Hand-over after the visit to a distributor for university and teaching laboratories.

Their customers draw vacuum for filtration, evaporation and drying with aspirators on the tap. Sites are banning these because of the water they waste. They want a benchtop circulating water vacuum pump: water jets make the vacuum, and the water comes from the unit's own tank.

**Vacuum.** Two people use it at once, each with their own connection and reading, and one must not spoil the other's vacuum. They need 40 mbar absolute or better with the water at 20 °C, and 8 L/min of free air at each connection. No oil. A filtration takes twenty minutes, an evaporation up to an hour. If the power fails, no water may run back into the glassware.

**Cooling.** It should also send at least 1 L/min through a condenser, turned on and off by hand.

**Fits.** Hose bores are 10 mm for vacuum, 8 mm for the condenser, and 14 mm for overflow and drain. Mains is 220 V, 50 Hz, through a GB 1002 10 A socket.

**Place.** It must stay within 450 mm wide, 350 mm deep and 500 mm high, hoses and cord aside. The tank should hold at least 15 L to the rim. One person lifts it empty, so 12 kg at most. The bench is wet, the air carries solvent vapour, and the water is between 5 and 30 °C. People talk beside it.

**Care and safety.** The water is changed weekly, and the tank must then open for wiping without tools. Whatever clogs in the vacuum path must come out with hand tools. A 12 mm test finger must not reach the fan or live parts. Electrical safety is to IEC 61010-1.

**Business.** 4,000 a year. This is a cheap product, and price decides most orders.

We assemble in-house, with machining, sheet metal and painting. Regular suppliers cover plastics, castings, rubber, pressings, springs, plating, motors and electrical goods.

## Design

**What the jets ask of the pump**

I start from the vacuum. 40 mbar absolute means that each jet must lift its gas by about 97 kPa. Water at 20 °C already has a vapour pressure of 23 mbar, so little is left for losses.

I could run one large jet and split its suction. For the same water it would need a 6.4 mm nozzle, and it would fit. But then anyone who opens a flask takes away the neighbour's suction. Two separate ejectors solve that, each with its own line, gauge and tap.

A centrifugal pump giving 10 m of head puts 98 kPa behind each nozzle, with nearly a full atmosphere of suction in front. The ideal speed is √(2 × 195,000 / 1,000) = 19.7 m/s; I count on 19. A 4.5 mm nozzle then passes 18 L/min, so two take 36 L/min. With a 7 mm throat the area ratio is 0.41. Mixing raises the pressure by 1,000 × 19² × 0.41 × 0.59 = 87 kPa, and the mixed stream still carries 31 kPa of dynamic pressure. The diffuser must recover about 10 kPa of that. Friction is not in this sum, so the jets must be tested.

Larger nozzles would draw more air, but 6 mm ones need 64 L/min. I estimate 170 W at the shaft for 36 L/min, so that would be about 300 W, and all of it heats the tank. I stay with 4.5 mm and a 180 W motor. That margin is thin for an estimate, so the shaft power must be measured with the cooling water on.

At 2,800 rpm an impeller of 100 mm diameter has a tip speed of 14.7 m/s, and u²/g is 22 m. A small wheel that delivers a little under half of that gives the 10 m.

**Pump in the water, motor out of it**

A dry pump beside the tank fits the 450 mm width. It loses because its seal would drip on the bench, and because the tank could not be taken away without breaking a water joint. A sealed motor under water puts mains where people put their hands, and adds its own losses to the water. So the motor stands above the tank, and its shaft reaches down to an immersed pump that needs no priming.

The shaft is one piece of stainless steel, 17 mm thick, stepped to 12 mm at the mechanical seal and 9 mm at the impeller. A coupling and a lower bearing would add pieces, and the bearing would run in dirty water. Without that bearing the shaft must be stiff. I estimate that 45 N of side thrust moves the impeller 0.2 mm; its neck has 0.5 mm of clearance all round.

A glass-filled polypropylene column, 141 mm long, locates the pump from the motor's spigot. Steel sleeves carry the motor screws' clamping load, since plastic would creep. Water that passes the seal drains between column and pump. Two 12 mm breather holes, above the water, vent the column, and a lip seal guards the motor's bearing.

The motor weighs 4.6 kg. On a 3 mm plastic deck alone it could slowly tilt, so it stands on a folded 1.5 mm steel chassis. The chassis floor lies on the deck, and its front and rear panels carry gauges, taps, valve, switch and fuse holder. It also joins the motor's earth to the cord's.

The tank is 326 × 218 mm at the floor and widens upwards. It holds 18 L to the rim and about 10 L below the overflow with the pump in place. The deck only rests on the rim, with its skirt round it, so deck, motor and pump lift out as one unit. A loose lid beside the motor is for filling.

At each side the rim runs down into a handle. Straight down inside the deck's skirt, it would leave under 14 mm for the fingers, and a dropped unit can hurt. So it steps out to 440 mm across, 25 mm below the skirt, where fingers under the deck's edge aren't caught. That leaves 35 mm beside the tank, and 105 mm between two webs that carry the load to the tank's wall.

**Vacuum lines and cooling water**

Each line runs from tap to tee to check valve to ejector, in hose of 6 mm bore and 12 mm outside. The check valve has no spring. Gas flows down past a loose plug; returning flow lifts the plug 1.5 mm, and its rubber pad meets the seat. The plug has about 1.08 cm³ of polypropylene at 0.905 and 0.08 cm³ of FKM at 1.85, so its mean density is 0.97 g/cm³ and water that only creeps back can float it shut.

The ejectors discharge under water through soft tubes, cut at 45° to send the bubbles away from the inlet. A spigot on the same header feeds the cooling valve. Its plug turns a quarter turn either way from open to shut, against a PTFE seat.

**Making it**

Water and solvent vapour point to polypropylene, and 4,000 a year carries moulds. Tank, deck, lid, hood and the small fittings are injection moulded; hood and fan guard use a flame-retardant grade. Pump parts that must hold their shape have 30% glass. This asks for even walls, draft and tapered bores. A closed impeller will not leave a straight mould, so its shroud is moulded separately and welded on ultrasonically.

The chassis is laser-cut, bent and powder coated, with the earth points masked. Brass valve parts, condenser barbs and the impeller's hub are turned. Gaskets are die-cut. Motor, seals, gauges, switch, fuse holder, capacitor, cord set, nuts and O-rings are bought.

Assembly starts with chassis and deck, then check valves, electrics, taps, gauges and cooling valve. The motor goes in from above and the column from below. Cover, header and ejectors follow as one unit, then seal, impeller and casing. Hoses and wires come next, then the hood on four screws. Last, the whole unit is lowered into the tank and the lid laid in its opening.

**Check against the brief**

- *40 mbar at 20 °C:* to be tested; I estimate 30 mbar.
- *8 L/min of air each:* to be tested; I estimate 10.
- *Separate users:* met on the gas side, with no shared suction. Pump and header are shared, so one vacuum must be tested with the other line open.
- *No oil:* met; only water moves the gas.
- *One-hour evaporation:* missed without fresh water or ice. 170 W into 10 L gives 15 K an hour, so water at 20 °C passes 30 °C after about 40 minutes, where I expect 50 mbar. Holding 20 °C takes 612 kJ / 418 kJ/kg = 1.5 kg of ice an hour, and each kilogram of ethanol condensed takes 920 kJ / 418 kJ/kg = 2.2 kg more: will users accept that? A twenty-minute filtration warms the water from 20 to 25 °C, where its vapour pressure is 32 mbar; that vacuum is to be tested too.
- *No backflow:* to be tested. Buoyancy is slight, and a slow return of air does not close the valve, so a flask can lose its vacuum. The users must say whether it may.
- *Condenser, 1 L/min:* met by calculation. The narrowest bore is 3.2 mm, where water runs at 2.1 m/s with 2.2 kPa of dynamic pressure; ten times that is still under a quarter of the head. A fully open valve takes water from the jets, so their test must include it.
- *Hoses and socket:* met, with barbs for 10, 8 and 14 mm and a bought cord set.
- *Size:* met: 440 mm wide over the handles, 290 mm deep over the drain cap's tab, 439 mm high.
- *Tank:* met, 18 L.
- *Mass:* met, 9.2 kg empty.
- *Wet bench, vapour, 5 to 30 °C:* missed with strong solvents, otherwise to be tested. They will attack the rubber hoses, and vapour also meets brass in the gauges. Acetone also swells the FKM pads and O-rings of the check valves. All this rubber must be chosen against the users' list of solvents, and may cost more. Ignition is open: the switch and the motor's cut-out can spark under the vented hood. The vapour there must be worked out, and sealed contacts fitted if it can burn.
- *Noise:* to be tested.
- *Weekly change and wiping:* met without tools, but about 0.85 L stays below the drain. Set down on its pump, the lifted unit could topple, so a second tank comes in the box as its stand. It is from the same mould, without the holes, and its rim carries the deck in the same way. I put the centre of mass there 270 mm up and 78 mm inside the edge of the feet, so it tips only past about 16°.
- *Clogged parts:* met. Four screws free the hood, and the check valves unscrew; with the unit lifted out, so do the ejectors.
- *Test finger:* met. The widest gap in the fan guard is about 10 mm, and the vents are 5 mm.
- *IEC 61010-1:* missed until a wall parts hoses and wiring, then to be tested. The cord's earth core has a slack loop, so it pulls taut last. Hoses and wiring share one space with no partition; the terminal strip stands on 14 mm pillars, clear of a puddle. A burst hose could still wet live terminals, so a splash wall must part them, leaving the motor its air. The capacitor and an ear of the fan guard stand in its way, and all the vents are on the wiring's side. Its path and vents for the hose side have to be worked out, and the motor's heat tried.
- *Cheap product:* not costed. Twenty-two moulded designs are a heavy tooling bill at 4,000 a year. The second tank needs no mould, but adds about 1 kg of polypropylene to each unit. All this must be priced before release.

One more weakness stays open: running dry ruins the mechanical seal. A float switch must be added to stop the motor at low water.

**Not yet safe to spring a leak**

The model that follows has neither the splash wall, nor the float switch, nor rubber chosen for the solvents. It also shows only the tank in use, not the second one. Wall and float switch hold up its release, and so do the ignition question, the pricing, the tests of jets, shaft power, check valves, noise and electrical safety, and the users' answers on ice and lost vacuum. The rubber must be chosen before the check valves are tested, because the pad's density helps decide whether the plug floats.

design.py (build123d, millimetres) builds the pieces and their assembly, and ends with product, the parts list, where each made piece names the folder of its shop programs. Its other words: bodies: what moves as one, the first standing still; joins: how the copies of a body hold; joints: a tree, each at 0 in the pose drawn; after: joints that move first; holds_by: the pair that keeps a setting, or hand, or load; loose: taken away before the rest moves; flexible: thin and springy; stops: copies that meet at the end of a range; order: each copy with the way it comes from, and how far; show: about six seconds of the product at work; along: threaded on before the wire is fixed; in_place: wound, tied or threaded where it sits; yearly: how many are made in a year; spec: the ratings, loads, sizes and flows of such a product; harnesses: wires and cables with their ends, holds and runs, cut to length; fills: oil, gas, sand, potting or vacuum in a vessel, not drawn. Part 1 of 3:

FILE: design.py
"""Benchtop circulating water vacuum pump: 180 W, two jet ejectors. The rear panel faces -y."""
from math import cos, radians, sin, tan

from build123d import *


WALL = 3  # of the large mouldings
RUBBER, SQUEEZED = 2, 1.6  # flat seals, as cut and as fitted

# Tank and deck
TANK_W, TANK_D, TANK_H, TANK_R, TANK_DRAFT = 326, 218, 236, 18, 4.5  # width and depth at the floor
FOOT_H, FOOT_PITCH, RIM_IN, RIM_DROP = 1.5, (260, 150), 5, 12  # 1.6 of play all round in the deck's skirt
HANDLE_W, HANDLE_L, HANDLE_STEP, HANDLE_DROP = 440, 150, 43, 68  # fingers have 35 beside the tank, and 25 between skirt and handle
HANDLE_WEBS, HANDLE_WEB_T = 108, 2.6  # pitch and thickness
TANK_PORTS = [(-129, 156), (112, 21)]  # overflow and drain: x, and up the rear wall
PORT_THREAD, PORT_LONG, PORT_HOLE, PORT_OUT, TANK_WASHER = 16, 11, 16.5, 20, (16, 30)  # M16x1.5
DECK_W, DECK_D, DECK_R, SKIRT = 400, 285, 24, 22
BORDER, SUNK = 14.5, 1  # the raised edge round the field that lid and hood stand on
FIELD = TANK_H + WALL
DECK_RIBS_X, DECK_RIBS_Y, RIB_H = (-58, 22, 142), (-88, 62), 9
COLLAR_H, COLLAR_WALL = 6, 2.5

# Fill lid
LID_X, LID_W, LID_D, LID_H, LID_WALL = -121, 126, 248, 22, 2.5
DOME_W, DOME_D, DOME_DRAFT = 107, 229, 14
DISH_D, DISH_DEEP, LID_BAR = 70, 15, 10
LID_SLOTS, LID_SLOT_Y, LID_SLOT_W = [(-10, 11), (0, 16), (10, 11)], 80, 3  # x and length of each

# Hood and fan guard
HOOD_X, HOOD_W, HOOD_D, HOOD_H, HOOD_R, HOOD_EDGE, LIP = 62, 231, 249, 171, 22, 3.5, 8
SIDE_LEAN, LEAN = 5, 6  # of the sides, and of the two panels
HOOD_SCREW_Y, HOOD_SCREW_UP, HOOD_HOLE = 108, 14, 5
VENTS, VENT_PITCH, VENT_W, VENT_L, VENT_X, VENT_UP = 7, 10, 5, 53, 101, 112.5
GUARD_R, GUARD_H, GUARD_BEND, GUARD_BAR, GUARD_DEEP = 64, 29, 14, 2.4, 3.5
GUARD_RIBS, GUARD_SPOKES, GUARD_HUB, GUARD_RINGS, RING_PITCH = 32, 8, 10, 4, 9.25
EAR_R, EAR_ANGLES, EAR_DROP, EAR_T = 71, (60, 180, 300), 11, 3

# Chassis. Places on a panel are x, and up the panel from the deck.
SHEET, BEND_R = 1.5, 1.5
PANEL_Y, PANEL_W, PANEL_H, PANEL_TOP = HOOD_D / 2 - WALL - 0.5, 217, 167.5, 193
BROW = 12  # the front panel is so much lower, under a deeper lip of the hood
STAYS, STAY_PITCH, STAY_L, STAY_DROP = 4, 40, 16, 10  # ribs of the hood behind each panel
FLANGE_X, FLANGE_L, FLANGE_H = HOOD_W / 2 - WALL, 231, 22
PANEL_START, FLANGE_START = [(BEND_R + SHEET) * tan(radians(45 + a / 2)) for a in (LEAN, SIDE_LEAN)]  # where the bends end
FLOOR_W, FLOOR_D, FLOOR = 2 * (FLANGE_X - FLANGE_START), 2 * (PANEL_Y - PANEL_START), FIELD + SHEET
VALVE_AT, INLET_AT, OUTLET_AT = (28.5, 116), (-10, 25.5), (40, 25.5)
CORD_AT, CORD_HOLE, CORD_D, CLIP_AT = (102.5, 27.5), 12, 7, (106, 58)
LINER_D, LINER_T, BED_AT, BED_H, CLIP_BORE, CLIP_PITCH, CLIP_W, CLIP_T = 14, 1.5, (-4.5, -44), 10.5, 6, 14, 7, 5  # cord anchorage
KEYED_D, KEYED_AF = 12, 11  # the threads of taps and fuse holder have two flats, so that they can't turn in the panel
GAUGE_X, GAUGE_UP, TAP_UP = (90, 10), 102, 26
SWITCH_AT, FUSE_AT, LAMP_AT = (146, 44), (146, 76), (146, 106)
CHASSIS_SCREWS = [(HOOD_X + dx, y) for dx in (-96, 96) for y in (-97, 97)]
STRIP_AT, STRIP_PITCH, CAPACITOR_AT, CAPACITOR_EAR = (149, -72), 8, (127, 66), 31
EARTHS = [(57, -97), (66, -85)]  # one stud for the cord's earth, one for the motor's
PILLAR_H, LOOP_BORE, LOOP_REACH, LOOP_T = 14, 6, 11, 1.2  # strip and wire clips stand on pillars, clear of any water on the floor

# Long-shaft motor, flange IEC 56 B14: spigot 50, four M5 on 65. Its stainless shaft runs in one piece from the fan to the impeller.
MOTOR_X, MOTOR_Y, MOTOR_R, MOTOR_H = 87, -15, 57, 192
SPIGOT, SPIGOT_H, MOTOR_PCD, MOTOR_TAPPED, LIP_SEAL_D, LIP_SEAL_L = 50, 2.5, 65, 10, 30, 7
SHAFT_D, JOURNAL_L, DRIVE_D, DRIVE_L, SHAFT_THREAD, SHAFT_END = 17, 26, 9, 12.5, 8, 26  # 45 N of side thrust bend it 0.2 at the impeller
KEY, KEY_L, KEYWAY_FLOOR, KEYWAY_TOP = 3, 10, 2.7, 5.9  # DIN 6885

# Pump
COVER_Z, COVER_T, POST_R, POST_H, POST_ANGLE = 82, 4, 51, 16, 67.5
COLUMN_R, COLUMN_TOP, COLUMN_H = 45, 42.5, FIELD - COVER_Z - POST_H
SLEEVE_D, SLEEVE_L, BREATHER_D, BREATHER_DROP = 7, 4, 12, 25
IMPELLER_Z, IMPELLER_R, EYE_R = COVER_Z - 2, 50, 14  # 10 m of head at 36 L/min, for about 170 W
HUB_D, HUB_L, HUB_BOSS, HUB_GROOVE = 16, DRIVE_L + 0.5, 8, (14.4, 2, 5)  # groove: diameter, width, and down to its lower edge
VANES, VANE_H, VANE_T, VANE_SEAT, NECK_L, NECK_GAP = 6, 7, 2.4, 1.5, 16, 0.5
VANE_TIP, WELD_LEAD, WELD_SHEAR = 2.2, 0.6, 0.25  # shear joint: each groove first locates its vane, then is tight by this on both sides
CASING_Z, VOLUTE_DEEP, CASING_H, CASING_RIM, GASKET_STOP, INLET_R = COVER_Z - SQUEEZED, 15, 31, 11, 1.3, 17
RISER_R, RISER_ANGLE = 80, 30  # the outlet, in the casing's own frame
CASING_SCREWS = [(34, 53), (-15, 62), (-60, 29), (-58, -32), (-12, -70), (45, -59), (74, -19), (85, 25), (75, 59)]
DOWELS, DOWEL_D = [(10, 61), (-38, -56)], 4
SCREEN_EAR, SCREEN_H, SCREEN_T, SCREEN_PITCH = 33, 6, 2, 4
SEAL_D, SEAL_L, SEAT_D, SEAT_L = 12, 13, 26, 5.5  # mechanical seal, type 301-12

# Water and vacuum lines
HOSE, WATER_HOSE, VACUUM_HOSE = 6, 9, 12  # bore, and outsides: the thick wall stands four times full vacuum
BORE, BARB_L, TOOTH = 4, 13, 4
CLAMP_AT, CLAMP_W, CLAMP_BORE = 6, 6, WATER_HOSE - 0.2
RING_CORD, RING_DEEP, RING_WIDE, NOZZLE_D = 1.5, 1.2, 1.9, 18  # O-rings of nozzles and check valves: squeezed 20%, in a groove filled to 78%
PIPE, PIPE_PITCH, PIPE_L, PIPE_MALE, PIPE_OD, PIPE_BORE = 26.44, 1.814, 11, 13.5, 25, 20  # G3/4; the moulded threads start so that each piece seats facing as drawn
PIPE_CORE, PIPE_SEAT = 24.1, 1.5  # the plain seat under each inside thread
PIPE_WASHER, PIPE_GAP = (18, 24, 3), 2.4  # it seals 60 degrees either way, and bulges into the open bore
HEADER_X, HEADER_Z, BRANCH_Y, BRANCH_L, HEADER_END, HEADER_SHUT = MOTOR_X - RISER_R, 208, 45, 30, 78, 62
RISER_L, FEED_D, FEED_L = HEADER_Z - COVER_Z - COVER_T - PIPE_GAP, 10, FIELD + COLLAR_H - HEADER_Z
JET_D, THROAT_D, JET_L, JET_GAP, NOZZLE_T = 4.5, 7, 20, 4, 2.5  # area ratio 0.41: a jet of 19 m/s lifts over 98 kPa
THROAT_L, EJECTOR_L, EJECTOR_END, SUCTION_DROP, SUCTION_ROOT = 35, 99, 16, 9, 18
EJECTOR_SOCKET = PIPE_L + PIPE_GAP + NOZZLE_T
EJECTOR_Z, EJECTOR_TURNS, CHECK_REACH = HEADER_Z - BRANCH_L + PIPE_L - EJECTOR_SOCKET, (57, 120), 63
SILENCER_L, SILENCER_WALL, SILENCER_LAP, SILENCER_MITRE = 36, 2, 12, 45
CHECK_D, CHECK_AF, CHECK_HEX, CHECK_TOP, CHECK_FLOOR, CHECK_WALL = PORT_THREAD, 22, 4, 11, 13, 2.5  # M16x1.5, through the deck and for the seat
CHECK_PAD, CHECK_HEAD, CHECK_LIFT, PAD_D, PAD_T = 16, 3.5, 1.5, 7, 2  # the pad lies deeper in its plug than the plug lifts
GAUGE_RING, GAUGE_SQUEEZED, GAUGE_CORE, GAUGE_SEAT = (6, 2.5), 2, 11.4, 1.2  # the O-ring fills 64% of its seat, and seals 60 degrees either way
PANEL_THREAD, PANEL_STUD, TAP_L = 10, 7, 21  # M10x1
GAUGE_R, GAUGE_PCD, GAUGE_BACK, GAUGE_THREAD, GAUGE_PITCH, GAUGE_STUD = 30, 69, 35, 13.16, 1.337, 11  # G1/4
TEE_FLOOR, TEE_H, TEE_ROOT = 5, 16, 11
TEE_BACK = GAUGE_BACK + GAUGE_STUD + GAUGE_SQUEEZED + TEE_FLOOR
RETURN_AT, RETURN_DROP = (INLET_AT[0], -76), 55  # the return hose hangs through the deck into the tank

# Circulation valve
VALVE_D, VALVE_L, VALVE_BORE, VALVE_DEEP, VALVE_PORT, VALVE_FLAT = 36, 26, 12, 22, 13, 16
VALVE_SCREWS, VALVE_HEAD = [(5, 12), (5, -12)], 5.6  # their heads stop the knob at the two shut positions
STEM_D, STEM_FLAT, GROOVE_AT, GROOVE_D, GROOVE_W = 8, 3, 3.5, 9.5, 2
TAIL_THREAD, TAIL_STUD, TAIL_HEX, TAIL_BARB, TAIL_TAPPED = 10, 8, 5, 20, 9  # M10x1
VALVE_SEAT_D, VALVE_SEAT_L, BACKING_RING, BACKING_SQUEEZED = TAIL_THREAD - 1, 2.6, (5, 2), 1.6  # an O-ring under the hose tail presses the seat onto the plug's ball
VALVE_SEAT_BACK = VALVE_FLAT + 1 - TAIL_STUD - BACKING_SQUEEZED  # from the plug's axis

# Knob and cooling barbs
KNOB_R, KNOB_H, KNOB_GAP, KNOB_WALL, KNOB_BORE, KNOB_SCREW = 25, 8, 3, 2, 7, 3.5
GRIP_H, GRIP_W, GRIP_RIBS, GRIP_PITCH = 12, 10, 9, 3
STEM_L = SHEET + KNOB_GAP + KNOB_BORE
OLIVE = [(7.5, 0), (7.5, 1.5), (4, 1.5), (4, 7), (4.75, 8.5), (4.75, 11), (3.4, 14)]  # for hose of 8 mm bore

UP, DOWN = (Align.CENTER, Align.CENTER, Align.MIN), (Align.CENTER, Align.CENTER, Align.MAX)
CUT, FLIP = Mode.SUBTRACT, Rot(180, 0, 0)


# Places: z of each points out of the face that it lies on.
def rear(x, up, out=0):
    return Pos(x, -PANEL_Y, FIELD) * Rot(90 - LEAN, 0, 0) * Pos(0, up, out)


def front(x, up, out=0):
    return Rot(0, 0, 180) * rear(-x, up, out)


def side(turn, along=0, up=0):
    return Pos(HOOD_X, 0, FIELD) * Rot(0, 0, turn) * Pos(along, -FLANGE_X) * Rot(90 - SIDE_LEAN, 0, 0) * Pos(0, up)


def axis(z, r=0, angle=0):
    return Pos(MOTOR_X, MOTOR_Y, z) * Rot(0, 0, angle) * Pos(r, 0)


def pump(z):
    return axis(z, 0, 180 - RISER_ANGLE)


def polar(r, angle):
    return r * cos(radians(angle)), r * sin(radians(angle))


ON_DECK, SEATED = Pos(HOOD_X, 0, FIELD), Pos(0, 0, (SQUEEZED - RUBBER) / 2)
PORTS = [Pos(x, -TANK_D / 2) * Rot(90 + TANK_DRAFT, 0, 0) * Pos(0, up) for x, up in TANK_PORTS]
HOOD_SCREWS = [side(turn, s * HOOD_SCREW_Y, HOOD_SCREW_UP) for turn in (90, -90) for s in (-1, 1)]
HEADER = Pos(HEADER_X, MOTOR_Y, HEADER_Z)
CAP = HEADER * Pos(0, HEADER_END) * Rot(-90, 0, 0)
EJECTORS = [Pos(HEADER_X, MOTOR_Y + s * BRANCH_Y, EJECTOR_Z) * Rot(0, 0, turn) for s, turn in zip((1, -1), EJECTOR_TURNS)]
CHECKS = [e * Pos(CHECK_REACH, 0, FIELD + COLLAR_H - EJECTOR_Z) for e in EJECTORS]
COLLARS = [*[(c.position.X, c.position.Y, PORT_HOLE) for c in CHECKS], (*RETURN_AT, WATER_HOSE + 4), (HEADER_X, MOTOR_Y, FEED_D + 1)]  # x, y, bore
STRIP_SCREWS = [(STRIP_AT[0] + s * STRIP_PITCH, STRIP_AT[1]) for s in (-1, 1)]
CAPACITOR_SCREW = (CAPACITOR_AT[0] + CAPACITOR_EAR, CAPACITOR_AT[1])
DECK_SCREWS = [(*p, 4.2) for p in (*CHASSIS_SCREWS, CAPACITOR_SCREW)]  # x, y, size
WIRE_CLIPS = [Pos(x, y, FIELD + PILLAR_H) * Rot(0, 0, turn) for x, y, turn in ((122, -90, 90), (159, -12, 0))]
PILLARS = [*[(*p, 2.2) for p in STRIP_SCREWS], *[(c.position.X, c.position.Y, 4.2) for c in WIRE_CLIPS]]
POSTS = [polar(POST_R, POST_ANGLE + 90 * k) for k in range(4)]
BREATHERS = [Pos(0, 0, COLUMN_H - BREATHER_DROP) * Rot(0, turn, 0) for turn in (90, -90)]
GAUGES, TAPS = [front(x, GAUGE_UP) for x in GAUGE_X], [front(x, TAP_UP) for x in GAUGE_X]
GAUGE_SCREWS = [polar(GAUGE_PCD / 2, a) for a in (90, 210, 330)]
TEES = [g * Pos(0, 0, -TEE_BACK) for g in GAUGES]
COOLING = [rear(*INLET_AT), rear(*OUTLET_AT)]
VALVE = rear(*VALVE_AT, -SHEET)
TAIL = VALVE * Pos(-VALVE_FLAT, 0, -VALVE_PORT) * Rot(0, -90, 0)
CLAMPED = [HEADER * Pos(0, 0, FEED_L), VALVE * FLIP * Pos(0, 0, VALVE_L), TAIL * Pos(0, 0, 1 + TAIL_HEX), *[p * FLIP * Pos(0, 0, PANEL_STUD) for p in COOLING[::-1]]]  # roots of the water barbs
LINER = rear(*CORD_AT, -SHEET) * FLIP
CLIP, LINER_NUT = LINER * Pos(*BED_AT, BED_H), rear(*CLIP_AT, -SHEET - LINER_T) * FLIP
JACKET = CLIP * Pos(0, -12)  # where the cord's cores leave its jacket
STRIP, CAPACITOR = Pos(*STRIP_AT, FIELD + PILLAR_H), Pos(*CAPACITOR_AT, FLOOR)
HANK, PLUG_TAIL = Pos(86, -183, 205) * Rot(-36, 14, 0), Vector(0, 34, 15)
PLUG = HANK * Pos(-3, -31, -13) * Rot(0, -56, -56) * Rot(90, 0, 0) * Pos(-PLUG_TAIL)


# Shapes that several pieces share
def turned(*outline):
    """A solid of revolution about Z, from (radius, z) corners."""
    with BuildPart() as body:
        with BuildSketch(Plane.XZ):
            Polygon(*outline, align=None)
        revolve(axis=Axis.Z)
    return body.part


def barb(root, way, hose=HOSE, length=BARB_L):
    """The outline of a hose barb, from its root to its tip."""
    teeth = [p for s in range(1, length, TOOTH) for p in ((hose / 2, s), (hose / 2 + 0.5, s + 0.6))]
    return [(r, root + way * s) for r, s in [(hose / 2, 0), *teeth, (hose / 2, length)]]


def waterway(start, tip):
    """The bore of a moulded barb, widest at the tip."""
    return turned((0, start), (BORE / 2 - 0.01 * abs(tip - start), start), (BORE / 2, tip), (0, tip))


def tub(w, d, r, z0, z1, draft):
    """A block with round corners, w x d at z = 0, whose sides lean in by draft as they rise."""
    with BuildPart() as block:
        for z in (z0, z1):
            with BuildSketch(Plane.XY.offset(z)):
                RectangleRounded(w - 2 * z * tan(radians(draft)), d - 2 * z * tan(radians(draft)), r)
        loft(ruled=True)
    return block.part


def ring(bore, outside, high):
    return turned((bore / 2, 0), (outside / 2, 0), (outside / 2, high), (bore / 2, high))


def pilot(screw, deep):
    """The cored hole for a tapping screw, downward from z = 0."""
    r = round(0.4 * screw + 0.05, 2)
    return turned((0, 0), (r, 0), (r - deep / 100, -deep), (0, -deep))


def pipe_socket(deep, seat=PIPE_SEAT):
    """The outline of a G3/4 socket, from its mouth to its floor at z = 0."""
    return [(PIPE / 2, deep), (PIPE / 2, seat), (PIPE_CORE / 2, seat), (PIPE_CORE / 2, 0)]


def keyed(play=0):
    with BuildSketch() as section:
        Circle((KEYED_D + play) / 2)
        Rectangle(KEYED_AF + play, 2 * KEYED_D, mode=Mode.INTERSECT)
    return section.sketch


def hexagon(af, high, bore=0, z=0):
    with BuildPart() as nut:
        with BuildSketch(Plane.XY.offset(z)):
            RegularPolygon(af / 2, 6, major_radius=False)
        extrude(amount=high)
        if bore:
            Hole(bore / 2)
    return nut.part


# Tank and covers
def tank_form(inset, top=TANK_H):
    with BuildPart() as form:
        add(tub(TANK_W - 2 * inset, TANK_D - 2 * inset, TANK_R - inset, FOOT_H + inset, top, -TANK_DRAFT))
        fillet(form.edges().group_by(Axis.Z)[0], 4.5 - inset)
    return form.part


def handles():
    """The outline of the tank's two handles, drawn through its whole width."""
    with BuildPart() as band:
        with BuildSketch(Plane.YZ):
            with Locations((0, TANK_H - HANDLE_DROP / 2)):
                Trapezoid(HANDLE_L, HANDLE_DROP, 75, rotation=180)
        extrude(amount=DECK_W, both=True)
    return band.part


def rim_form(inset, drop):
    inset_all = RIM_IN + inset
    return Pos(0, 0, TANK_H) * tub(DECK_W - 2 * inset_all, DECK_D - 2 * inset_all, DECK_R - inset_all, -drop, -inset, 1.5)


def handle_form(inset, drop):
    """The wider block below the deck's skirt that the handles are cut from."""
    return Pos(0, 0, TANK_H) * tub(HANDLE_W - 2 * (RIM_IN + inset), DECK_D - 2 * inset, DECK_R - inset, -drop, -HANDLE_STEP - inset, 1.5)


def rim_room():
    """The hollow under the rim and in the handles, less the webs that tie each handle to the tank's wall."""
    with BuildPart() as room:
        add(rim_form(WALL, HANDLE_STEP + WALL + 1))
        add(handle_form(WALL, HANDLE_DROP + 1))
        with BuildSketch(Plane.XY.offset(TANK_H)):
            with GridLocations(0, HANDLE_WEBS, 1, 2):
                Rectangle(2 * DECK_W, HANDLE_WEB_T)
        extrude(amount=-HANDLE_DROP - 2, taper=0.5, mode=CUT)
    return room.part


def make_tank(drilled=True):
    with BuildPart() as tank:
        add(rim_form(0, HANDLE_STEP + 1))  # at each side the rim runs on and steps out below the deck's skirt, as a handle with a wide foot
        add(handle_form(0, HANDLE_DROP))
        with Locations((0, 0, TANK_H - HANDLE_DROP)):
            add(tub(HANDLE_W, DECK_D, DECK_R, 0, WALL, 1.5))
        add(handles(), mode=Mode.INTERSECT)
        add(rim_form(0, RIM_DROP))  # rim, turned down inside the skirt
        add(rim_room(), mode=CUT)
        add(tank_form(0))
        add(tank_form(WALL, TANK_H + 1), mode=CUT)
        with GridLocations(*FOOT_PITCH, 2, 2):  # ring feet
            add(turned((10, 0), (12, 0), (12.2, FOOT_H), (9.8, FOOT_H)))
        Cone(5, 6, FOOT_H, align=UP)  # pad under the middle of the floor
        if drilled:
            with Locations(*PORTS):
                Cylinder(PORT_HOLE / 2, 3 * WALL, mode=CUT)
    return tank.part


def make_deck():
    with BuildPart() as deck:  # z = 0 is the sunken field
        add(tub(DECK_W - 1, DECK_D - 1, DECK_R, SUNK - SKIRT, SUNK, 1.5))
        fillet(deck.edges().group_by(Axis.Z)[-1], WALL)
        add(tub(DECK_W - 1 - 2 * WALL, DECK_D - 1 - 2 * WALL, DECK_R - WALL, -SKIRT, -WALL, 1.5), mode=CUT)
        add(tub(DECK_W - 2 * BORDER, DECK_D - 2 * BORDER, 11, 0, 2 * SUNK, -5), mode=CUT)
        with BuildSketch(Plane.XY.offset(-WALL)):  # ribs
            with Locations(*[(x, 0) for x in DECK_RIBS_X]):
                Rectangle(2, 2 * PANEL_Y)
            with Locations(*[(DECK_RIBS_X[0], y) for y in DECK_RIBS_Y]):
                Rectangle(HOOD_W, 2, align=(Align.MIN, Align.CENTER))
        extrude(amount=-RIB_H, taper=1)
        for x, y, screw in DECK_SCREWS:  # screw bosses, closed against the vapour
            with Locations((x, y)):
                Cone(screw + 0.3, screw + 0.6, 14.5, align=DOWN)
                add(pilot(screw, 12.5), mode=CUT)
        for x, y, bore in COLLARS:  # collars for check valves and hoses
            with Locations((x, y)):
                Cone(bore / 2 + COLLAR_WALL, bore / 2 + COLLAR_WALL - 0.2, COLLAR_H, align=UP)
                Cylinder(bore / 2, 2 * COLLAR_H, mode=CUT)
        for x, y, screw in PILLARS:
            with Locations((x, y, PILLAR_H)):
                Cone(screw + 0.6, screw + 0.3, PILLAR_H, align=DOWN)
                add(pilot(screw, PILLAR_H - 1), mode=CUT)
        with BuildSketch():  # openings for filling and for the column
            with Locations((LID_X, 0)):
                RectangleRounded(DOME_W + 1.5, DOME_D + 2, 9)
            with Locations((MOTOR_X, MOTOR_Y)):
                Circle(COLUMN_TOP + 0.8)
        extrude(amount=-WALL, mode=CUT)
    return deck.part


def lid_form(inset):
    ball = (DISH_D ** 2 / 4 + DISH_DEEP ** 2) / (2 * DISH_DEEP)
    with BuildPart() as dish:
        with Locations((0, 0, LID_H - DISH_DEEP + ball)):
            Sphere(ball + inset)
        with Locations((0, 0, LID_H)):
            add(tub(3 * ball, LID_BAR - 2 * inset, 0.5, -LID_H, 5, 8), mode=CUT)  # grip bar
    with BuildPart() as form:
        add(tub(DOME_W - 2 * inset, DOME_D - 2 * inset, 9 - inset, 0, LID_H - inset, DOME_DRAFT))
        fillet(form.edges().group_by(Axis.Z)[-1], 5 - inset)
        add(dish.part, mode=CUT)
        fillet(form.edges().group_by(Axis.Z)[-1].filter_by(lambda e: abs(e.center().X) < 1 and abs(e.center().Y) < DISH_D), 3 - inset)
    return form.part


def make_fill_lid():
    with BuildPart() as lid:
        add(tub(LID_W, LID_D, 10, 0, LID_WALL, 3))
        fillet(lid.edges().group_by(Axis.Z)[-1], 1.5)
        add(lid_form(0))
        add(tub(DOME_W, DOME_D, 9, -5, 0, -2))  # locating lip
        add(lid_form(LID_WALL), mode=CUT)
        add(tub(DOME_W - 2 * LID_WALL, DOME_D - 2 * LID_WALL, 9 - LID_WALL, -6, 0, 2), mode=CUT)
        with BuildSketch(Plane.XY.offset(LID_H)):
            for x, long in LID_SLOTS:
                with Locations((x, -LID_SLOT_Y), (x, LID_SLOT_Y)):
                    RectangleRounded(LID_SLOT_W, long, 0.5)
        extrude(amount=-2 * LID_WALL, taper=3, mode=CUT)
    return lid.part


def arch(inset, ends=None):
    """The hood's outer form, less inset at top and sides and less ends at front and rear."""
    with BuildPart() as form:
        with BuildSketch(Plane.XZ) as section:
            Trapezoid(HOOD_W - 2 * inset, HOOD_H - inset, 90 - SIDE_LEAN, align=(Align.CENTER, Align.MIN))
            fillet(section.vertices().group_by(Axis.Y)[-1], HOOD_R - inset)
        extrude(amount=HOOD_D, both=True)
        if ends is not None:
            with BuildSketch(Plane.YZ):
                Trapezoid(HOOD_D - 2 * ends, HOOD_H + 1, 90 - LEAN, align=(Align.CENTER, Align.MIN))
            extrude(amount=HOOD_W, both=True, mode=Mode.INTERSECT)
    return form.part


def hood_openings():
    with BuildPart() as openings:
        add(arch(LIP))
        split(bisect_by=Plane.XZ)
        with Locations((0, 0, -BROW)):
            add(arch(LIP))
    return openings.part


def vents():
    with BuildSketch() as slots:
        with GridLocations(VENT_PITCH, 0, VENTS, 1):
            SlotOverall(VENT_L, VENT_W, rotation=90)
    return slots.sketch


def stay(high):
    """A rib under the hood's top that backs the upper edge of a panel so high; its slanted foot leads the edge in."""
    edge, roof = rear(0, high, -SHEET).position - Vector(0, 0, FIELD), HOOD_H - WALL
    with BuildPart() as rib:
        with Locations((0, edge.Y + 0.1 + STAY_L / 2, roof)):
            add(tub(1.8, STAY_L, 0.4, edge.Z - STAY_DROP - roof, 1, -0.7))
        split(bisect_by=Plane(Pos(edge) * Pos(0, 0, -3) * Rot(-60, 0, 0)))
    return rib.part


def make_hood(drilled=True):
    with BuildPart() as hood:
        add(arch(0, 0))
        ends = hood.faces().sort_by(Axis.Y)
        fillet([e for f in (ends[0], ends[-1]) for e in f.edges() if e.center().Z > 1], HOOD_EDGE)
        add(arch(WALL, WALL), mode=CUT)
        add(hood_openings(), mode=CUT)
        for turn, high in ((0, PANEL_H), (180, PANEL_H - BROW)):  # each panel stands between the lip and these ribs
            with Locations(Rot(0, 0, turn)), GridLocations(STAY_PITCH, 0, STAYS, 1):
                add(stay(high))
        with Locations((MOTOR_X - HOOD_X, MOTOR_Y, HOOD_H)):
            Cone(GUARD_R + 0.2, GUARD_R + 0.6, 8, align=DOWN, mode=CUT)
            with Locations(*[(*polar(EAR_R, a), -EAR_DROP) for a in EAR_ANGLES]):  # bosses for the guard
                Cone(3, 3.2, EAR_DROP - 1, align=UP)
                add(FLIP * pilot(2.9, EAR_DROP - WALL), mode=CUT)
        with BuildSketch(Plane.YZ.offset(HOOD_W / 2)):  # vents beside the motor
            with Locations((0, VENT_UP)):
                add(vents())
        extrude(amount=-20, taper=1, mode=CUT)
        if drilled:
            with Locations(*[ON_DECK.inverse() * p for p in HOOD_SCREWS]):
                Cylinder(HOOD_HOLE / 2, 3 * WALL, mode=CUT)
    return hood.part


def guard_form(inset):
    with BuildPart() as form:
        with Locations((0, 0, GUARD_H - inset)):
            Cone(GUARD_R - inset, GUARD_R - 1.2 - inset, GUARD_H - inset + EAR_DROP + EAR_T, align=DOWN)
        fillet(form.edges().group_by(Axis.Z)[-1], GUARD_BEND - inset)
    return form.part


def make_fan_guard():
    foot, under = -EAR_DROP - EAR_T, GUARD_H - GUARD_DEEP
    with BuildPart() as guard:  # z = 0 is the hood's top
        with BuildSketch(Plane.XY.offset(-1)):
            with PolarLocations(GUARD_HUB + GUARD_RINGS * RING_PITCH, GUARD_RIBS):
                Rectangle(GUARD_H, GUARD_BAR + 0.5, align=(Align.MIN, Align.CENTER))
        extrude(amount=GUARD_H + 2, taper=0.7)
        with Locations((0, 0, -1)):
            Cylinder(GUARD_R + 1, GUARD_H, align=DOWN)  # base ring
        add(guard_form(0), mode=Mode.INTERSECT)
        add(guard_form(GUARD_DEEP), mode=CUT)
        for k in range(1, GUARD_RINGS + 1):
            r, half = GUARD_HUB + k * RING_PITCH, GUARD_BAR / 2
            add(turned((r - half, under), (r + half, under), (r + half - 0.2, GUARD_H), (r - half + 0.2, GUARD_H)))
        with BuildSketch(Plane.XY.offset(under)):
            Circle(GUARD_HUB)
            with PolarLocations(0, GUARD_SPOKES):
                Rectangle(GUARD_HUB + GUARD_RINGS * RING_PITCH, GUARD_BAR, align=(Align.MIN, Align.CENTER))
        extrude(amount=GUARD_DEEP, taper=3)
        with BuildSketch(Plane.XY.offset(foot)):  # ears
            with Locations(*[Rot(0, 0, a) * Pos(EAR_R, 0) for a in EAR_ANGLES]):
                with Locations((-2.5, 0)):
                    RectangleRounded(14, 14, 1.5)
                Circle(1.6, mode=CUT)
        extrude(amount=EAR_T)
    return guard.part


# Chassis
def floor_face():
    holes = [*[(x, y, d + 2 * COLLAR_WALL + 1) for x, y, d in COLLARS], *[(x, y, d + 0.6) for x, y, d in DECK_SCREWS],
             *[(x, y, 2 * d + 2.5) for x, y, d in PILLARS], *[(*p, 4) for p in EARTHS], (MOTOR_X, MOTOR_Y, SPIGOT + 5.4)]
    with BuildSketch() as face:
        Rectangle(FLOOR_W, FLOOR_D)
        for x, y, d in holes:
            with Locations((x - HOOD_X, y)):
                Circle(d / 2, mode=CUT)
        with Locations((MOTOR_X - HOOD_X, MOTOR_Y)), PolarLocations(MOTOR_PCD / 2, 4, 45):
            Circle(5.5 / 2, mode=CUT)
    return face.sketch


def panel_face(holes, facing, high=PANEL_H):
    """A panel as seen from outside; holes are x, up and diameter."""
    with BuildSketch() as face:
        Polygon((-PANEL_W / 2, PANEL_START), (PANEL_W / 2, PANEL_START), (PANEL_TOP / 2, high), (-PANEL_TOP / 2, high), align=None)
        fillet(face.vertices().group_by(Axis.Y)[-1], HOOD_R - WALL)
        for x, up, d in holes:
            with Locations((facing * (HOOD_X - x), up)):
                Circle(d / 2, mode=CUT)
    return face.sketch


def rear_face():
    valve = [(*VALVE_AT, STEM_D + 0.5), *[(VALVE_AT[0] + x, VALVE_AT[1] + y, 3.4) for x, y in VALVE_SCREWS]]
    with BuildSketch() as face:
        add(panel_face([*valve, *[(*p, PANEL_THREAD + 0.4) for p in (INLET_AT, OUTLET_AT)], (*CORD_AT, LINER_D + 0.4), (*CLIP_AT, 3.4)], -1))
        with Locations((VENT_X - HOOD_X, VENT_UP)):
            add(vents(), mode=CUT)
    return face.sketch


def front_face():
    holes = [(*SWITCH_AT, 20.2), (*LAMP_AT, 12.4)]
    for x in GAUGE_X:
        holes += [(x, GAUGE_UP, 2 * GAUGE_R + 1), *[(x + u, GAUGE_UP + v, 2.3) for u, v in GAUGE_SCREWS]]
    with BuildSketch() as face:
        add(panel_face(holes, 1, PANEL_H - BROW))
        with Locations(*[(HOOD_X - x, up) for x, up in (FUSE_AT, *[(x, TAP_UP) for x in GAUGE_X])]):
            add(keyed(0.4), mode=CUT)
        with Locations((HOOD_X - SWITCH_AT[0], SWITCH_AT[1] + 10)):
            Rectangle(2.4, 2, mode=CUT)  # notch for the switch's key
    return face.sketch


def flange_face():
    with BuildSketch() as face:
        with Locations((0, FLANGE_START)):
            Rectangle(FLANGE_L, FLANGE_H - FLANGE_START, align=(Align.CENTER, Align.MIN))
        fillet(face.vertices().group_by(Axis.Y)[-1], 3)
        with Locations((-HOOD_SCREW_Y, HOOD_SCREW_UP), (HOOD_SCREW_Y, HOOD_SCREW_UP)):
            Circle(5.4 / 2, mode=CUT)  # for M4 clinch nuts
    return face.sketch


# Each wall: its face, its turn about z, its bend's distance from the middle and length, its lean, where its flat starts
WALLS = [(flange_face, 90, FLOOR_W / 2, FLANGE_L, SIDE_LEAN, FLANGE_START), (flange_face, 270, FLOOR_W / 2, FLANGE_L, SIDE_LEAN, FLANGE_START),
         (front_face, 180, FLOOR_D / 2, PANEL_W, LEAN, PANEL_START), (rear_face, 0, FLOOR_D / 2, PANEL_W, LEAN, PANEL_START)]


def bent_wall(face, long, lean, start):
    with BuildPart() as wall:
        with BuildSketch(Plane.XZ):
            Rectangle(long, SHEET, align=(Align.CENTER, Align.MIN))
        revolve(axis=Axis((0, 0, SHEET + BEND_R), (-1, 0, 0)), revolution_arc=90 + lean)
        with BuildSketch(Pos(0, -start) * Rot(90 - lean, 0, 0)):
            add(face)
        extrude(amount=-SHEET)
    return wall.part


def make_chassis():
    with BuildPart() as chassis:
        extrude(floor_face(), SHEET)
        for face, turn, edge, long, lean, start in WALLS:
            with Locations(Rot(0, 0, turn) * Pos(0, -edge)):
                add(bent_wall(face(), long, lean, start))
    return chassis.part


def make_cord_liner():  # lines the cord's hole from inside and carries the cord clip; its spigot and the screw keep it from turning
    x, y = BED_AT
    with BuildPart() as liner:
        with BuildSketch():
            with Locations((-3, y / 2 + 2)):
                RectangleRounded(28, 18 - y, 5)
            with Locations((CLIP_AT[0] - CORD_AT[0], CORD_AT[1] - CLIP_AT[1])):
                Circle(3.4 / 2, mode=CUT)
        extrude(amount=LINER_T)
        Cylinder(LINER_D / 2, SHEET, align=DOWN)
        add(turned((0, -SHEET), (CORD_HOLE / 2, -SHEET), (CORD_HOLE / 2, 0), (CORD_HOLE / 2 + 1, LINER_T), (0, LINER_T)), mode=CUT)
        with Locations((x, y)), GridLocations(0, 3.6, 1, 2):  # two notched ribs that bite into the jacket
            add(tub(CLIP_PITCH, 1.6, 0.3, 0, BED_H, 0.7))
        with Locations(Pos(x, y, BED_H) * Rot(90, 0, 0)):
            Cylinder(CLIP_BORE / 2, CLIP_W, mode=CUT)
        with Locations((x, y, BED_H)), GridLocations(CLIP_PITCH, 0, 2, 1):
            Cone(3.3, 3.1, BED_H, align=DOWN)
            add(pilot(2.9, BED_H - LINER_T - 0.1), mode=CUT)
    return liner.part


# Pump
def make_column(drilled=True):
    r, top, under = COLUMN_R, COLUMN_TOP, COLUMN_H - SLEEVE_L
    with BuildPart() as column:  # an upturned cup; it seats on the steel floor, and its bore takes the motor's spigot
        add(turned((r - WALL, 0), (POST_R + 7, 0), (POST_R + 6.9, 4), (r + 1, 4), (r, 5), (top, COLUMN_H), (SPIGOT / 2 + 2.5, COLUMN_H), (SPIGOT / 2 + 2.5, COLUMN_H + SHEET - 0.2),
                   (SPIGOT / 2 + 0.09, COLUMN_H + SHEET - 0.2), (SPIGOT / 2 + 0.15, under), (top - WALL - 1, under), (top - WALL, under - 1)))
        with Locations(*POSTS):
            Cone(4.6, 4.3, 14, align=UP)
            add(FLIP * pilot(4.2, 12), mode=CUT)
        with Locations((0, 0, COLUMN_H)), PolarLocations(MOTOR_PCD / 2, 4, 45 + RISER_ANGLE):  # for the steel sleeves that take the screws' load
            Cylinder(SLEEVE_D / 2, 10, mode=CUT)
        if drilled:
            with Locations(*BREATHERS):  # above the water, so that no vapour is trapped under the motor
                Cylinder(BREATHER_D / 2, r, align=UP, mode=CUT)
    return column.part


def volute(grow):
    """The waterway, widened by grow: a spiral of two half circles, and a cone from the tongue to the riser."""
    x, y = polar(RISER_R, RISER_ANGLE)
    tongue, across, mouth, r = IMPELLER_R + 2, IMPELLER_R + 8, IMPELLER_R + 18, PIPE_BORE / 2
    with BuildSketch() as way:
        with BuildLine():
            CenterArc(((tongue - across) / 2, 0), (tongue + across) / 2 + grow, 0, 180)
            CenterArc(((mouth - across) / 2, 0), (mouth + across) / 2 + grow, 180, 180)
            Line((mouth + grow, 0), (tongue + grow, 0))
        make_face()
        Polygon((tongue - grow, 0), (mouth + grow, 0), (x + r + grow, y), (x - r - grow, y), align=None)
        with BuildLine():
            CenterArc((x, y), r + grow, 0, 180)
            Line((x - r - grow, y), (x + r + grow, y))
        make_face()
        if grow <= WALL:  # the tongue
            fillet(way.vertices().filter_by(lambda v: v.X > 0).sort_by_distance((0, 0, 0))[0], 1.2)
    return way.sketch


def casing_rim(inset=0, holes=0):
    with BuildSketch() as rim:
        add(volute(CASING_RIM - inset))
        with Locations(*CASING_SCREWS, *DOWELS):
            Circle(7 - inset)
            if holes:
                Circle(holes / 2, mode=CUT)
    return rim.sketch


def make_pump_cover():
    seat = IMPELLER_Z + SEAL_L - COVER_Z
    with BuildPart() as cover:
        extrude(casing_rim(), COVER_T, taper=1)
        for reach, high, thick in ((POST_R + 6, POST_H - 5, 2.4), (COLUMN_R - WALL + 0.15, POST_H + 3, 2.8)):  # ribs; the tall ones centre it in the column, within 0.05
            with BuildSketch(Plane.XY.offset(COVER_T)):
                with PolarLocations(0, 8, 22.5):
                    Rectangle(reach, thick, align=(Align.MIN, Align.CENTER))
            extrude(amount=high - COVER_T, taper=1)
        Cone(SEAT_D / 2 + 4.2, SEAT_D / 2 + WALL, seat + SEAT_L + WALL, align=UP)
        add(turned((0, 0), (SEAT_D / 2 + 1.2, 0), (SEAT_D / 2 + 0.7, seat - 1.5), (SEAT_D / 2, seat), (SEAT_D / 2, seat + SEAT_L), (8, seat + SEAT_L), (7.8, 30), (0, 30)), mode=CUT)
        with Locations(*POSTS):  # hollow posts, screwed to the column from below; it drains between them
            Cone(7.2, 6.9, POST_H, align=UP)
            Cone(4.6, 4.3, POST_H - WALL, align=UP, mode=CUT)
            Cylinder(4.6 / 2, POST_H, align=UP, mode=CUT)
        with Locations((*polar(RISER_R, RISER_ANGLE), COVER_T)):  # G3/4 outlet
            Cone(PIPE / 2 + WALL + 0.3, PIPE / 2 + WALL, PIPE_GAP + PIPE_L, align=UP)
            add(turned((0, 30), *pipe_socket(30), (9, 0), (9.2, -COVER_T), (0, -COVER_T)), mode=CUT)
        with Locations(*CASING_SCREWS):
            Cone(4.4, 4.2, 12, align=UP)
            add(FLIP * pilot(3.5, 12), mode=CUT)
        with Locations(*DOWELS):
            Cylinder(DOWEL_D / 2 + 0.05, COVER_T, align=UP, mode=CUT)
    return cover.part


def make_casing_gasket():
    with BuildPart() as gasket:
        extrude(casing_rim(GASKET_STOP + 0.5, 4), RUBBER)
        extrude(volute(0.5), RUBBER, mode=CUT)
    return gasket.part


def make_pump_casing():
    floor, ears = VOLUTE_DEEP + 3.5, CASING_H + SCREEN_T - SCREEN_H
    with BuildPart() as casing:  # z = 0 is the joint face
        extrude(casing_rim(), -COVER_T, taper=1)
        extrude(casing_rim() - casing_rim(GASKET_STOP), SQUEEZED)  # lip that the cover seats on, round the gasket
        extrude(volute(WALL), -floor, taper=1)
        with BuildSketch(Plane.XY.offset(-floor)):
            with PolarLocations(0, 8):
                Rectangle(IMPELLER_R + 2, 2.4, align=(Align.MIN, Align.CENTER))
        extrude(amount=-7, taper=1)
        Cone(INLET_R + WALL, INLET_R + WALL + 0.5, CASING_H, align=DOWN)
        with Locations((0, 0, -ears)), PolarLocations(SCREEN_EAR, 2):
            Cone(3, 3.2, ears - VOLUTE_DEEP, align=UP)
            add(FLIP * pilot(2.9, ears - floor), mode=CUT)
        with Locations(*CASING_SCREWS):
            Cylinder(4 / 2, COVER_T, align=DOWN, mode=CUT)
        with Locations(*DOWELS):  # they hold the gasket, and centre the inlet on the impeller's neck
            add(turned((0, 0), (DOWEL_D / 2, 0), (DOWEL_D / 2 - 0.05, 4.5), (DOWEL_D / 2 - 0.5, 5.2), (0, 5.2)))
        extrude(volute(0), -VOLUTE_DEEP, taper=1, mode=CUT)
        Cone(INLET_R - 0.1, INLET_R + 0.5, CASING_H, align=DOWN, mode=CUT)
    return casing.part


def vanes(thick):
    with BuildSketch() as vane:  # curved backward, for an anticlockwise turn seen from above
        with BuildLine():
            arc = ThreePointArc(polar(EYE_R + 3, 0), polar(32, -55), polar(IMPELLER_R - 2.6, -92))
        SlotArc(arc, thick)
    with BuildSketch() as wheel:
        with PolarLocations(0, VANES):
            add(vane.sketch)
    return wheel.sketch


def make_impeller_hub():
    groove, wide, down = HUB_GROOVE
    with BuildPart() as hub:  # knurled and moulded in; the nut clamps it, and no plastic, against the shaft's shoulder
        Cylinder(HUB_D / 2, HUB_L, align=DOWN)
        with Locations((0, 0, -down)):
            add(ring(groove, HUB_D + 1, wide), mode=CUT)
        Hole(DRIVE_D / 2)  # 9 H7
        Box(KEYWAY_TOP, KEY, HUB_L, align=(Align.MIN, Align.CENTER, Align.MAX), mode=CUT)
    return hub.part


def make_impeller():
    with BuildPart() as impeller:
        Cylinder(IMPELLER_R, WALL, align=DOWN)
        extrude(vanes(VANE_T), -WALL - VANE_H - VANE_SEAT, taper=0.6)
        Cone(HUB_D / 2 + 2, HUB_D / 2 + 3, HUB_BOSS, align=DOWN)
        Hole(HUB_GROOVE[0] / 2)
        add(make_impeller_hub(), mode=CUT)
    return impeller.part


def make_impeller_shroud():
    neck = INLET_R - NECK_GAP
    with BuildPart() as shroud:
        add(turned((EYE_R + 1, 0), (IMPELLER_R, 0), (IMPELLER_R, -WALL), (neck + 0.25, -WALL), (neck, -NECK_L), (EYE_R - 0.3, -NECK_L), (EYE_R, -1)))
        extrude(vanes(VANE_TIP), -WELD_LEAD, mode=CUT)  # stepped grooves that the vanes are welded into, with room for the melt under their tips
        extrude(vanes(VANE_TIP - 2 * WELD_SHEAR), -VANE_SEAT - WELD_SHEAR, mode=CUT)
    return shroud.part


def make_inlet_screen():
    r = INLET_R + WALL + 0.2
    with BuildPart() as screen:  # z = 0 is the rim
        Cone(r + SCREEN_T, r + SCREEN_T + 0.2, SCREEN_H, align=DOWN)
        with BuildSketch():
            SlotCenterToCenter(2 * SCREEN_EAR, 9)
            with PolarLocations(SCREEN_EAR, 2):
                Circle(1.6, mode=CUT)
        extrude(amount=-SCREEN_T)
        Cone(r, r + 0.2, SCREEN_H - SCREEN_T, align=DOWN, mode=CUT)
        with BuildSketch():
            with GridLocations(SCREEN_PITCH, 0, 8, 1):
                Rectangle(2.2, 2 * INLET_R)
            Circle(INLET_R - 0.5, mode=Mode.INTERSECT)
            Rectangle(2 * INLET_R, SCREEN_T, mode=CUT)
        extrude(amount=-SCREEN_H, mode=CUT)
    return screen.part


# Jets and vacuum lines
def pipe(start, end):
    """A leg of the header that runs down to a G3/4 thread, and its bore, which tapers for the core."""
    taper, r = 0.01 * (end - start), PIPE_OD / 2
    return (turned((0, -start), (2.5, -start), (r - taper, -start - 0.5), (r, PIPE_MALE + 1 - end), (PIPE / 2, PIPE_MALE - end), (PIPE / 2, -end), (0, -end)),
            turned((0, -start - WALL), (PIPE_BORE / 2 - 0.5 - taper, -start - WALL), (PIPE_BORE / 2 - 0.5, -end), (0, -end)))


LEGS = [(Rot(90, 0, 0), -HEADER_SHUT, HEADER_END), (Pos(0, 0), -WALL, RISER_L), (Pos(0, BRANCH_Y), -WALL, BRANCH_L), (Pos(0, -BRANCH_Y), -WALL, BRANCH_L)]


def make_header():
    with BuildPart() as header:  # riser, cross pipe, two branches and the spigot for cooling water
        for place, start, end in LEGS:
            add(place * pipe(start, end)[0])
        add(turned((0, 0), (FEED_D / 2, 0), (FEED_D / 2, FEED_L - 1), *barb(FEED_L, 1), (0, FEED_L + BARB_L)))
        for place, start, end in LEGS:
            add(place * pipe(start, end)[1], mode=CUT)
        add(waterway(0, FEED_L + BARB_L), mode=CUT)
    return header.part


def make_nozzle():  # z = 0 is the flange's underside, which seats on the ejector
    r = NOZZLE_D / 2
    return turned((6.8, NOZZLE_T), (11.7, NOZZLE_T), (11.8, 0), (r, 0), (r - 0.1, -3.5), (7.5, -5), (JET_D / 2 + 1.3, -JET_L), (JET_D / 2, -JET_L), (JET_D / 2, 2.5 - JET_L))


EJECTOR_BORE = [*pipe_socket(EJECTOR_SOCKET, NOZZLE_T), (NOZZLE_D / 2 + RING_WIDE, 0), (NOZZLE_D / 2 + RING_WIDE, -RING_DEEP), (NOZZLE_D / 2 + 0.05, -RING_DEEP), (8.8, -14),
                (THROAT_D / 2 + 0.2, -JET_L - JET_GAP), (THROAT_D / 2 - 0.15, -JET_L - JET_GAP - THROAT_L), (5.8, -EJECTOR_L)]  # socket, suction chamber, throat, diffuser
SUCTION = Pos(0, 0, -SUCTION_DROP) * Rot(0, 90, 0)


def make_ejector():
    throat, r = JET_L + JET_GAP, THROAT_D / 2 + 2.5
    with BuildPart() as ejector:  # z = 0 is the nozzle's seat
        add(turned((0, EJECTOR_SOCKET), (PIPE / 2 + WALL, EJECTOR_SOCKET), (PIPE / 2 + WALL, -2), (12, -3.5), (12, -15), (r, -throat - 2), (r, -throat - THROAT_L),
                   (EJECTOR_END / 2, SILENCER_LAP + 3 - EJECTOR_L), (EJECTOR_END / 2 + 1.5, SILENCER_LAP + 1 - EJECTOR_L), (EJECTOR_END / 2 + 1.5, SILENCER_LAP - EJECTOR_L),
                   *barb(SILENCER_LAP - EJECTOR_L, -1, EJECTOR_END + 0.2, SILENCER_LAP), (0, -EJECTOR_L)))
        add(SUCTION * turned((0, 0), (4.2, 0), (4.2, SUCTION_ROOT), *barb(SUCTION_ROOT, 1), (0, SUCTION_ROOT + BARB_L)))
        add(turned((0, EJECTOR_SOCKET), *EJECTOR_BORE, (0, -EJECTOR_L)), mode=CUT)
        add(SUCTION * waterway(0, SUCTION_ROOT + BARB_L), mode=CUT)
    return ejector.part


def make_silencer():
    with BuildPart() as tube:  # the slanted mouth turns the bubbles away from the pump's inlet
        add(FLIP * ring(EJECTOR_END, EJECTOR_END + 2 * SILENCER_WALL, 2 * SILENCER_L))
        split(bisect_by=Plane(Pos(0, 0, -SILENCER_L) * Rot(0, SILENCER_MITRE, 0)))
    return tube.part


CHECK_ROOT, CHECK_NOSE = -CHECK_FLOOR - CHECK_WALL, CHECK_PAD + CHECK_LIFT
CHECK_CROWN = CHECK_NOSE + 1.5 + CHECK_WALL
CHECK_ROOM = [(5.2, CHECK_TOP), (5, -CHECK_FLOOR)]
SEAT_ROOM = [(CHECK_D / 2 + RING_WIDE, CHECK_HEX), (CHECK_D / 2 + RING_WIDE, CHECK_HEX + RING_DEEP), (CHECK_D / 2, CHECK_HEX + RING_DEEP), (CHECK_D / 2, CHECK_TOP + 1),
             (7.1, CHECK_TOP + 1), (7, CHECK_CROWN - CHECK_WALL), (3.2, CHECK_CROWN - CHECK_WALL), (2.5, CHECK_NOSE)]


def make_check_body():
    with BuildPart() as body:  # z = 0 rests on the deck's collar; seat and plug have the same origin
        add(hexagon(CHECK_AF, CHECK_HEX))
        Cylinder(CHECK_AF / 2 + 1, CHECK_HEX, align=UP, mode=Mode.INTERSECT)
        add(turned((0, CHECK_TOP), (CHECK_D / 2, CHECK_TOP), (CHECK_D / 2, CHECK_ROOT), *barb(CHECK_ROOT, -1), (0, CHECK_ROOT - BARB_L)))
        add(turned((0, CHECK_TOP), *CHECK_ROOM, (0, -CHECK_FLOOR)), mode=CUT)
        add(waterway(-CHECK_FLOOR, CHECK_ROOT - BARB_L), mode=CUT)
    return body.part


def make_check_seat():
    r = CHECK_D / 2 + CHECK_WALL
    with BuildPart() as seat:
        add(hexagon(CHECK_AF, CHECK_HEX, z=CHECK_HEX))
        add(turned((0, CHECK_HEX), (r, CHECK_HEX), (r, CHECK_CROWN - 1), (r - 1, CHECK_CROWN), *barb(CHECK_CROWN, 1), (0, CHECK_CROWN + BARB_L)))
        add(turned((0, CHECK_HEX), *SEAT_ROOM, (0, CHECK_NOSE)), mode=CUT)
        add(waterway(CHECK_NOSE, CHECK_CROWN + BARB_L), mode=CUT)
    return seat.part


def make_check_plug():  # 0.97 g/cm3 with its pad: water that creeps back floats it onto the seat
    top, under = CHECK_PAD - 0.2, CHECK_PAD - CHECK_HEAD
    with BuildPart() as plug:  # gas passes between the four fins; the head stands out of the body to be picked up, and is too wide to go in first
        with BuildSketch(Plane.XY.offset(under)):
            with PolarLocations(0, 2, 0, 180):
                Rectangle(9.8, 2)
        extrude(amount=-under - CHECK_FLOOR, taper=0.6)
        with Locations((0, 0, -CHECK_FLOOR)):  # it stands on four feet, clear of the port
            Cone(3.2, 2.5, 3, align=UP, mode=CUT)
        add(turned((0, top), (6.4, top), (6.3, under), (0, under)))
        with Locations((0, 0, CHECK_PAD)):
            Cylinder(PAD_D / 2 - 0.2, PAD_T, align=DOWN, mode=CUT)
    return plug.part


def make_check_pad():
    with BuildPart() as pad:
        Cylinder(PAD_D / 2, PAD_T, align=UP)
    return pad.part


TEE_ARMS = [Rot(90, 0, 0), Rot(-90, 0, 0)]  # down to the tap, up to the check valve


def make_tee():
    with BuildPart() as tee:  # its branch is a G1/4 socket for the gauge
        Cone(GAUGE_THREAD / 2 + WALL + 0.3, GAUGE_THREAD / 2 + WALL, TEE_H, align=UP)
        with Locations(*TEE_ARMS):
            add(turned((0, 0), (4.2, 0), (4.2, TEE_ROOT), *barb(TEE_ROOT, 1), (0, TEE_ROOT + BARB_L)))
            add(waterway(0, TEE_ROOT + BARB_L), mode=CUT)
        add(turned((0, 0), (1.4, 0), (1.5, TEE_FLOOR), (GAUGE_CORE / 2, TEE_FLOOR), (GAUGE_CORE / 2, TEE_FLOOR + GAUGE_SEAT),
                   (GAUGE_THREAD / 2, TEE_FLOOR + GAUGE_SEAT), (GAUGE_THREAD / 2, TEE_H), (0, TEE_H)), mode=CUT)
    return tee.part


def make_suction_tap():
    with BuildPart() as tap:  # for hose of 10 mm bore
        add(hexagon(17, 4))
        extrude(keyed(), -PANEL_STUD)
        add(turned((0, -PANEL_STUD), *barb(-PANEL_STUD, -1), (0, -PANEL_STUD - BARB_L)))
        add(turned((0, 4), *barb(4, 1, 10, TAP_L - 4), (0, TAP_L)))
        for tip in (TAP_L, -PANEL_STUD - BARB_L):
            add(waterway(0, tip), mode=CUT)
    return tap.part


def make_pipe_washer():
    return ring(*PIPE_WASHER)


# Tank ports and cooling circuit
def make_tank_washer():
    return ring(*TANK_WASHER, RUBBER)


PORT_BORE = [(5.2, PORT_OUT), (4.8, -PORT_LONG)]


def make_tank_barb():
    with BuildPart() as port:  # for hose of 14 mm bore
        with BuildSketch(Plane.XZ) as section:
            Polygon(*PORT_BORE, (PORT_THREAD / 2, -PORT_LONG), (PORT_THREAD / 2, 0), (14, 0), (14, 3.5), (7.25, 4), (7.25, 12), (8.5, 14), (7, PORT_OUT), align=None)
            fillet(section.vertices().filter_by(lambda v: v.Y > 0 and v.X > 6), 0.8)
        revolve(axis=Axis.Z)
    return port.part


BARB_STUD = [*barb(-PANEL_STUD, -1)[::-1], (PANEL_THREAD / 2 - 0.7, -PANEL_STUD), (PANEL_THREAD / 2, 0.7 - PANEL_STUD), (PANEL_THREAD / 2, 0)]
BARB_RELIEF, BARB_BORE = (8.5, 1.5), 4.5

def make_cooling_barb():
    with BuildPart() as nipple:
        add(turned((BARB_BORE / 2, BARB_STUD[0][1]), *BARB_STUD, *OLIVE, (BARB_BORE / 2, OLIVE[-1][1])))
        add(FLIP * ring(BARB_RELIEF[0], PANEL_THREAD + 1, BARB_RELIEF[1]), mode=CUT)
    return nipple.part


VALVE_OUTLINE = [*barb(-VALVE_L, -1)[::-1], (VALVE_D / 2 - 1, -VALVE_L), (VALVE_D / 2, 1 - VALVE_L)]
VALVE_ROOM = [(VALVE_BORE / 2 + 0.4, 0), (VALVE_BORE / 2, -1.2), (VALVE_BORE / 2, -VALVE_DEEP)]
VALVE_TAPPED = 8
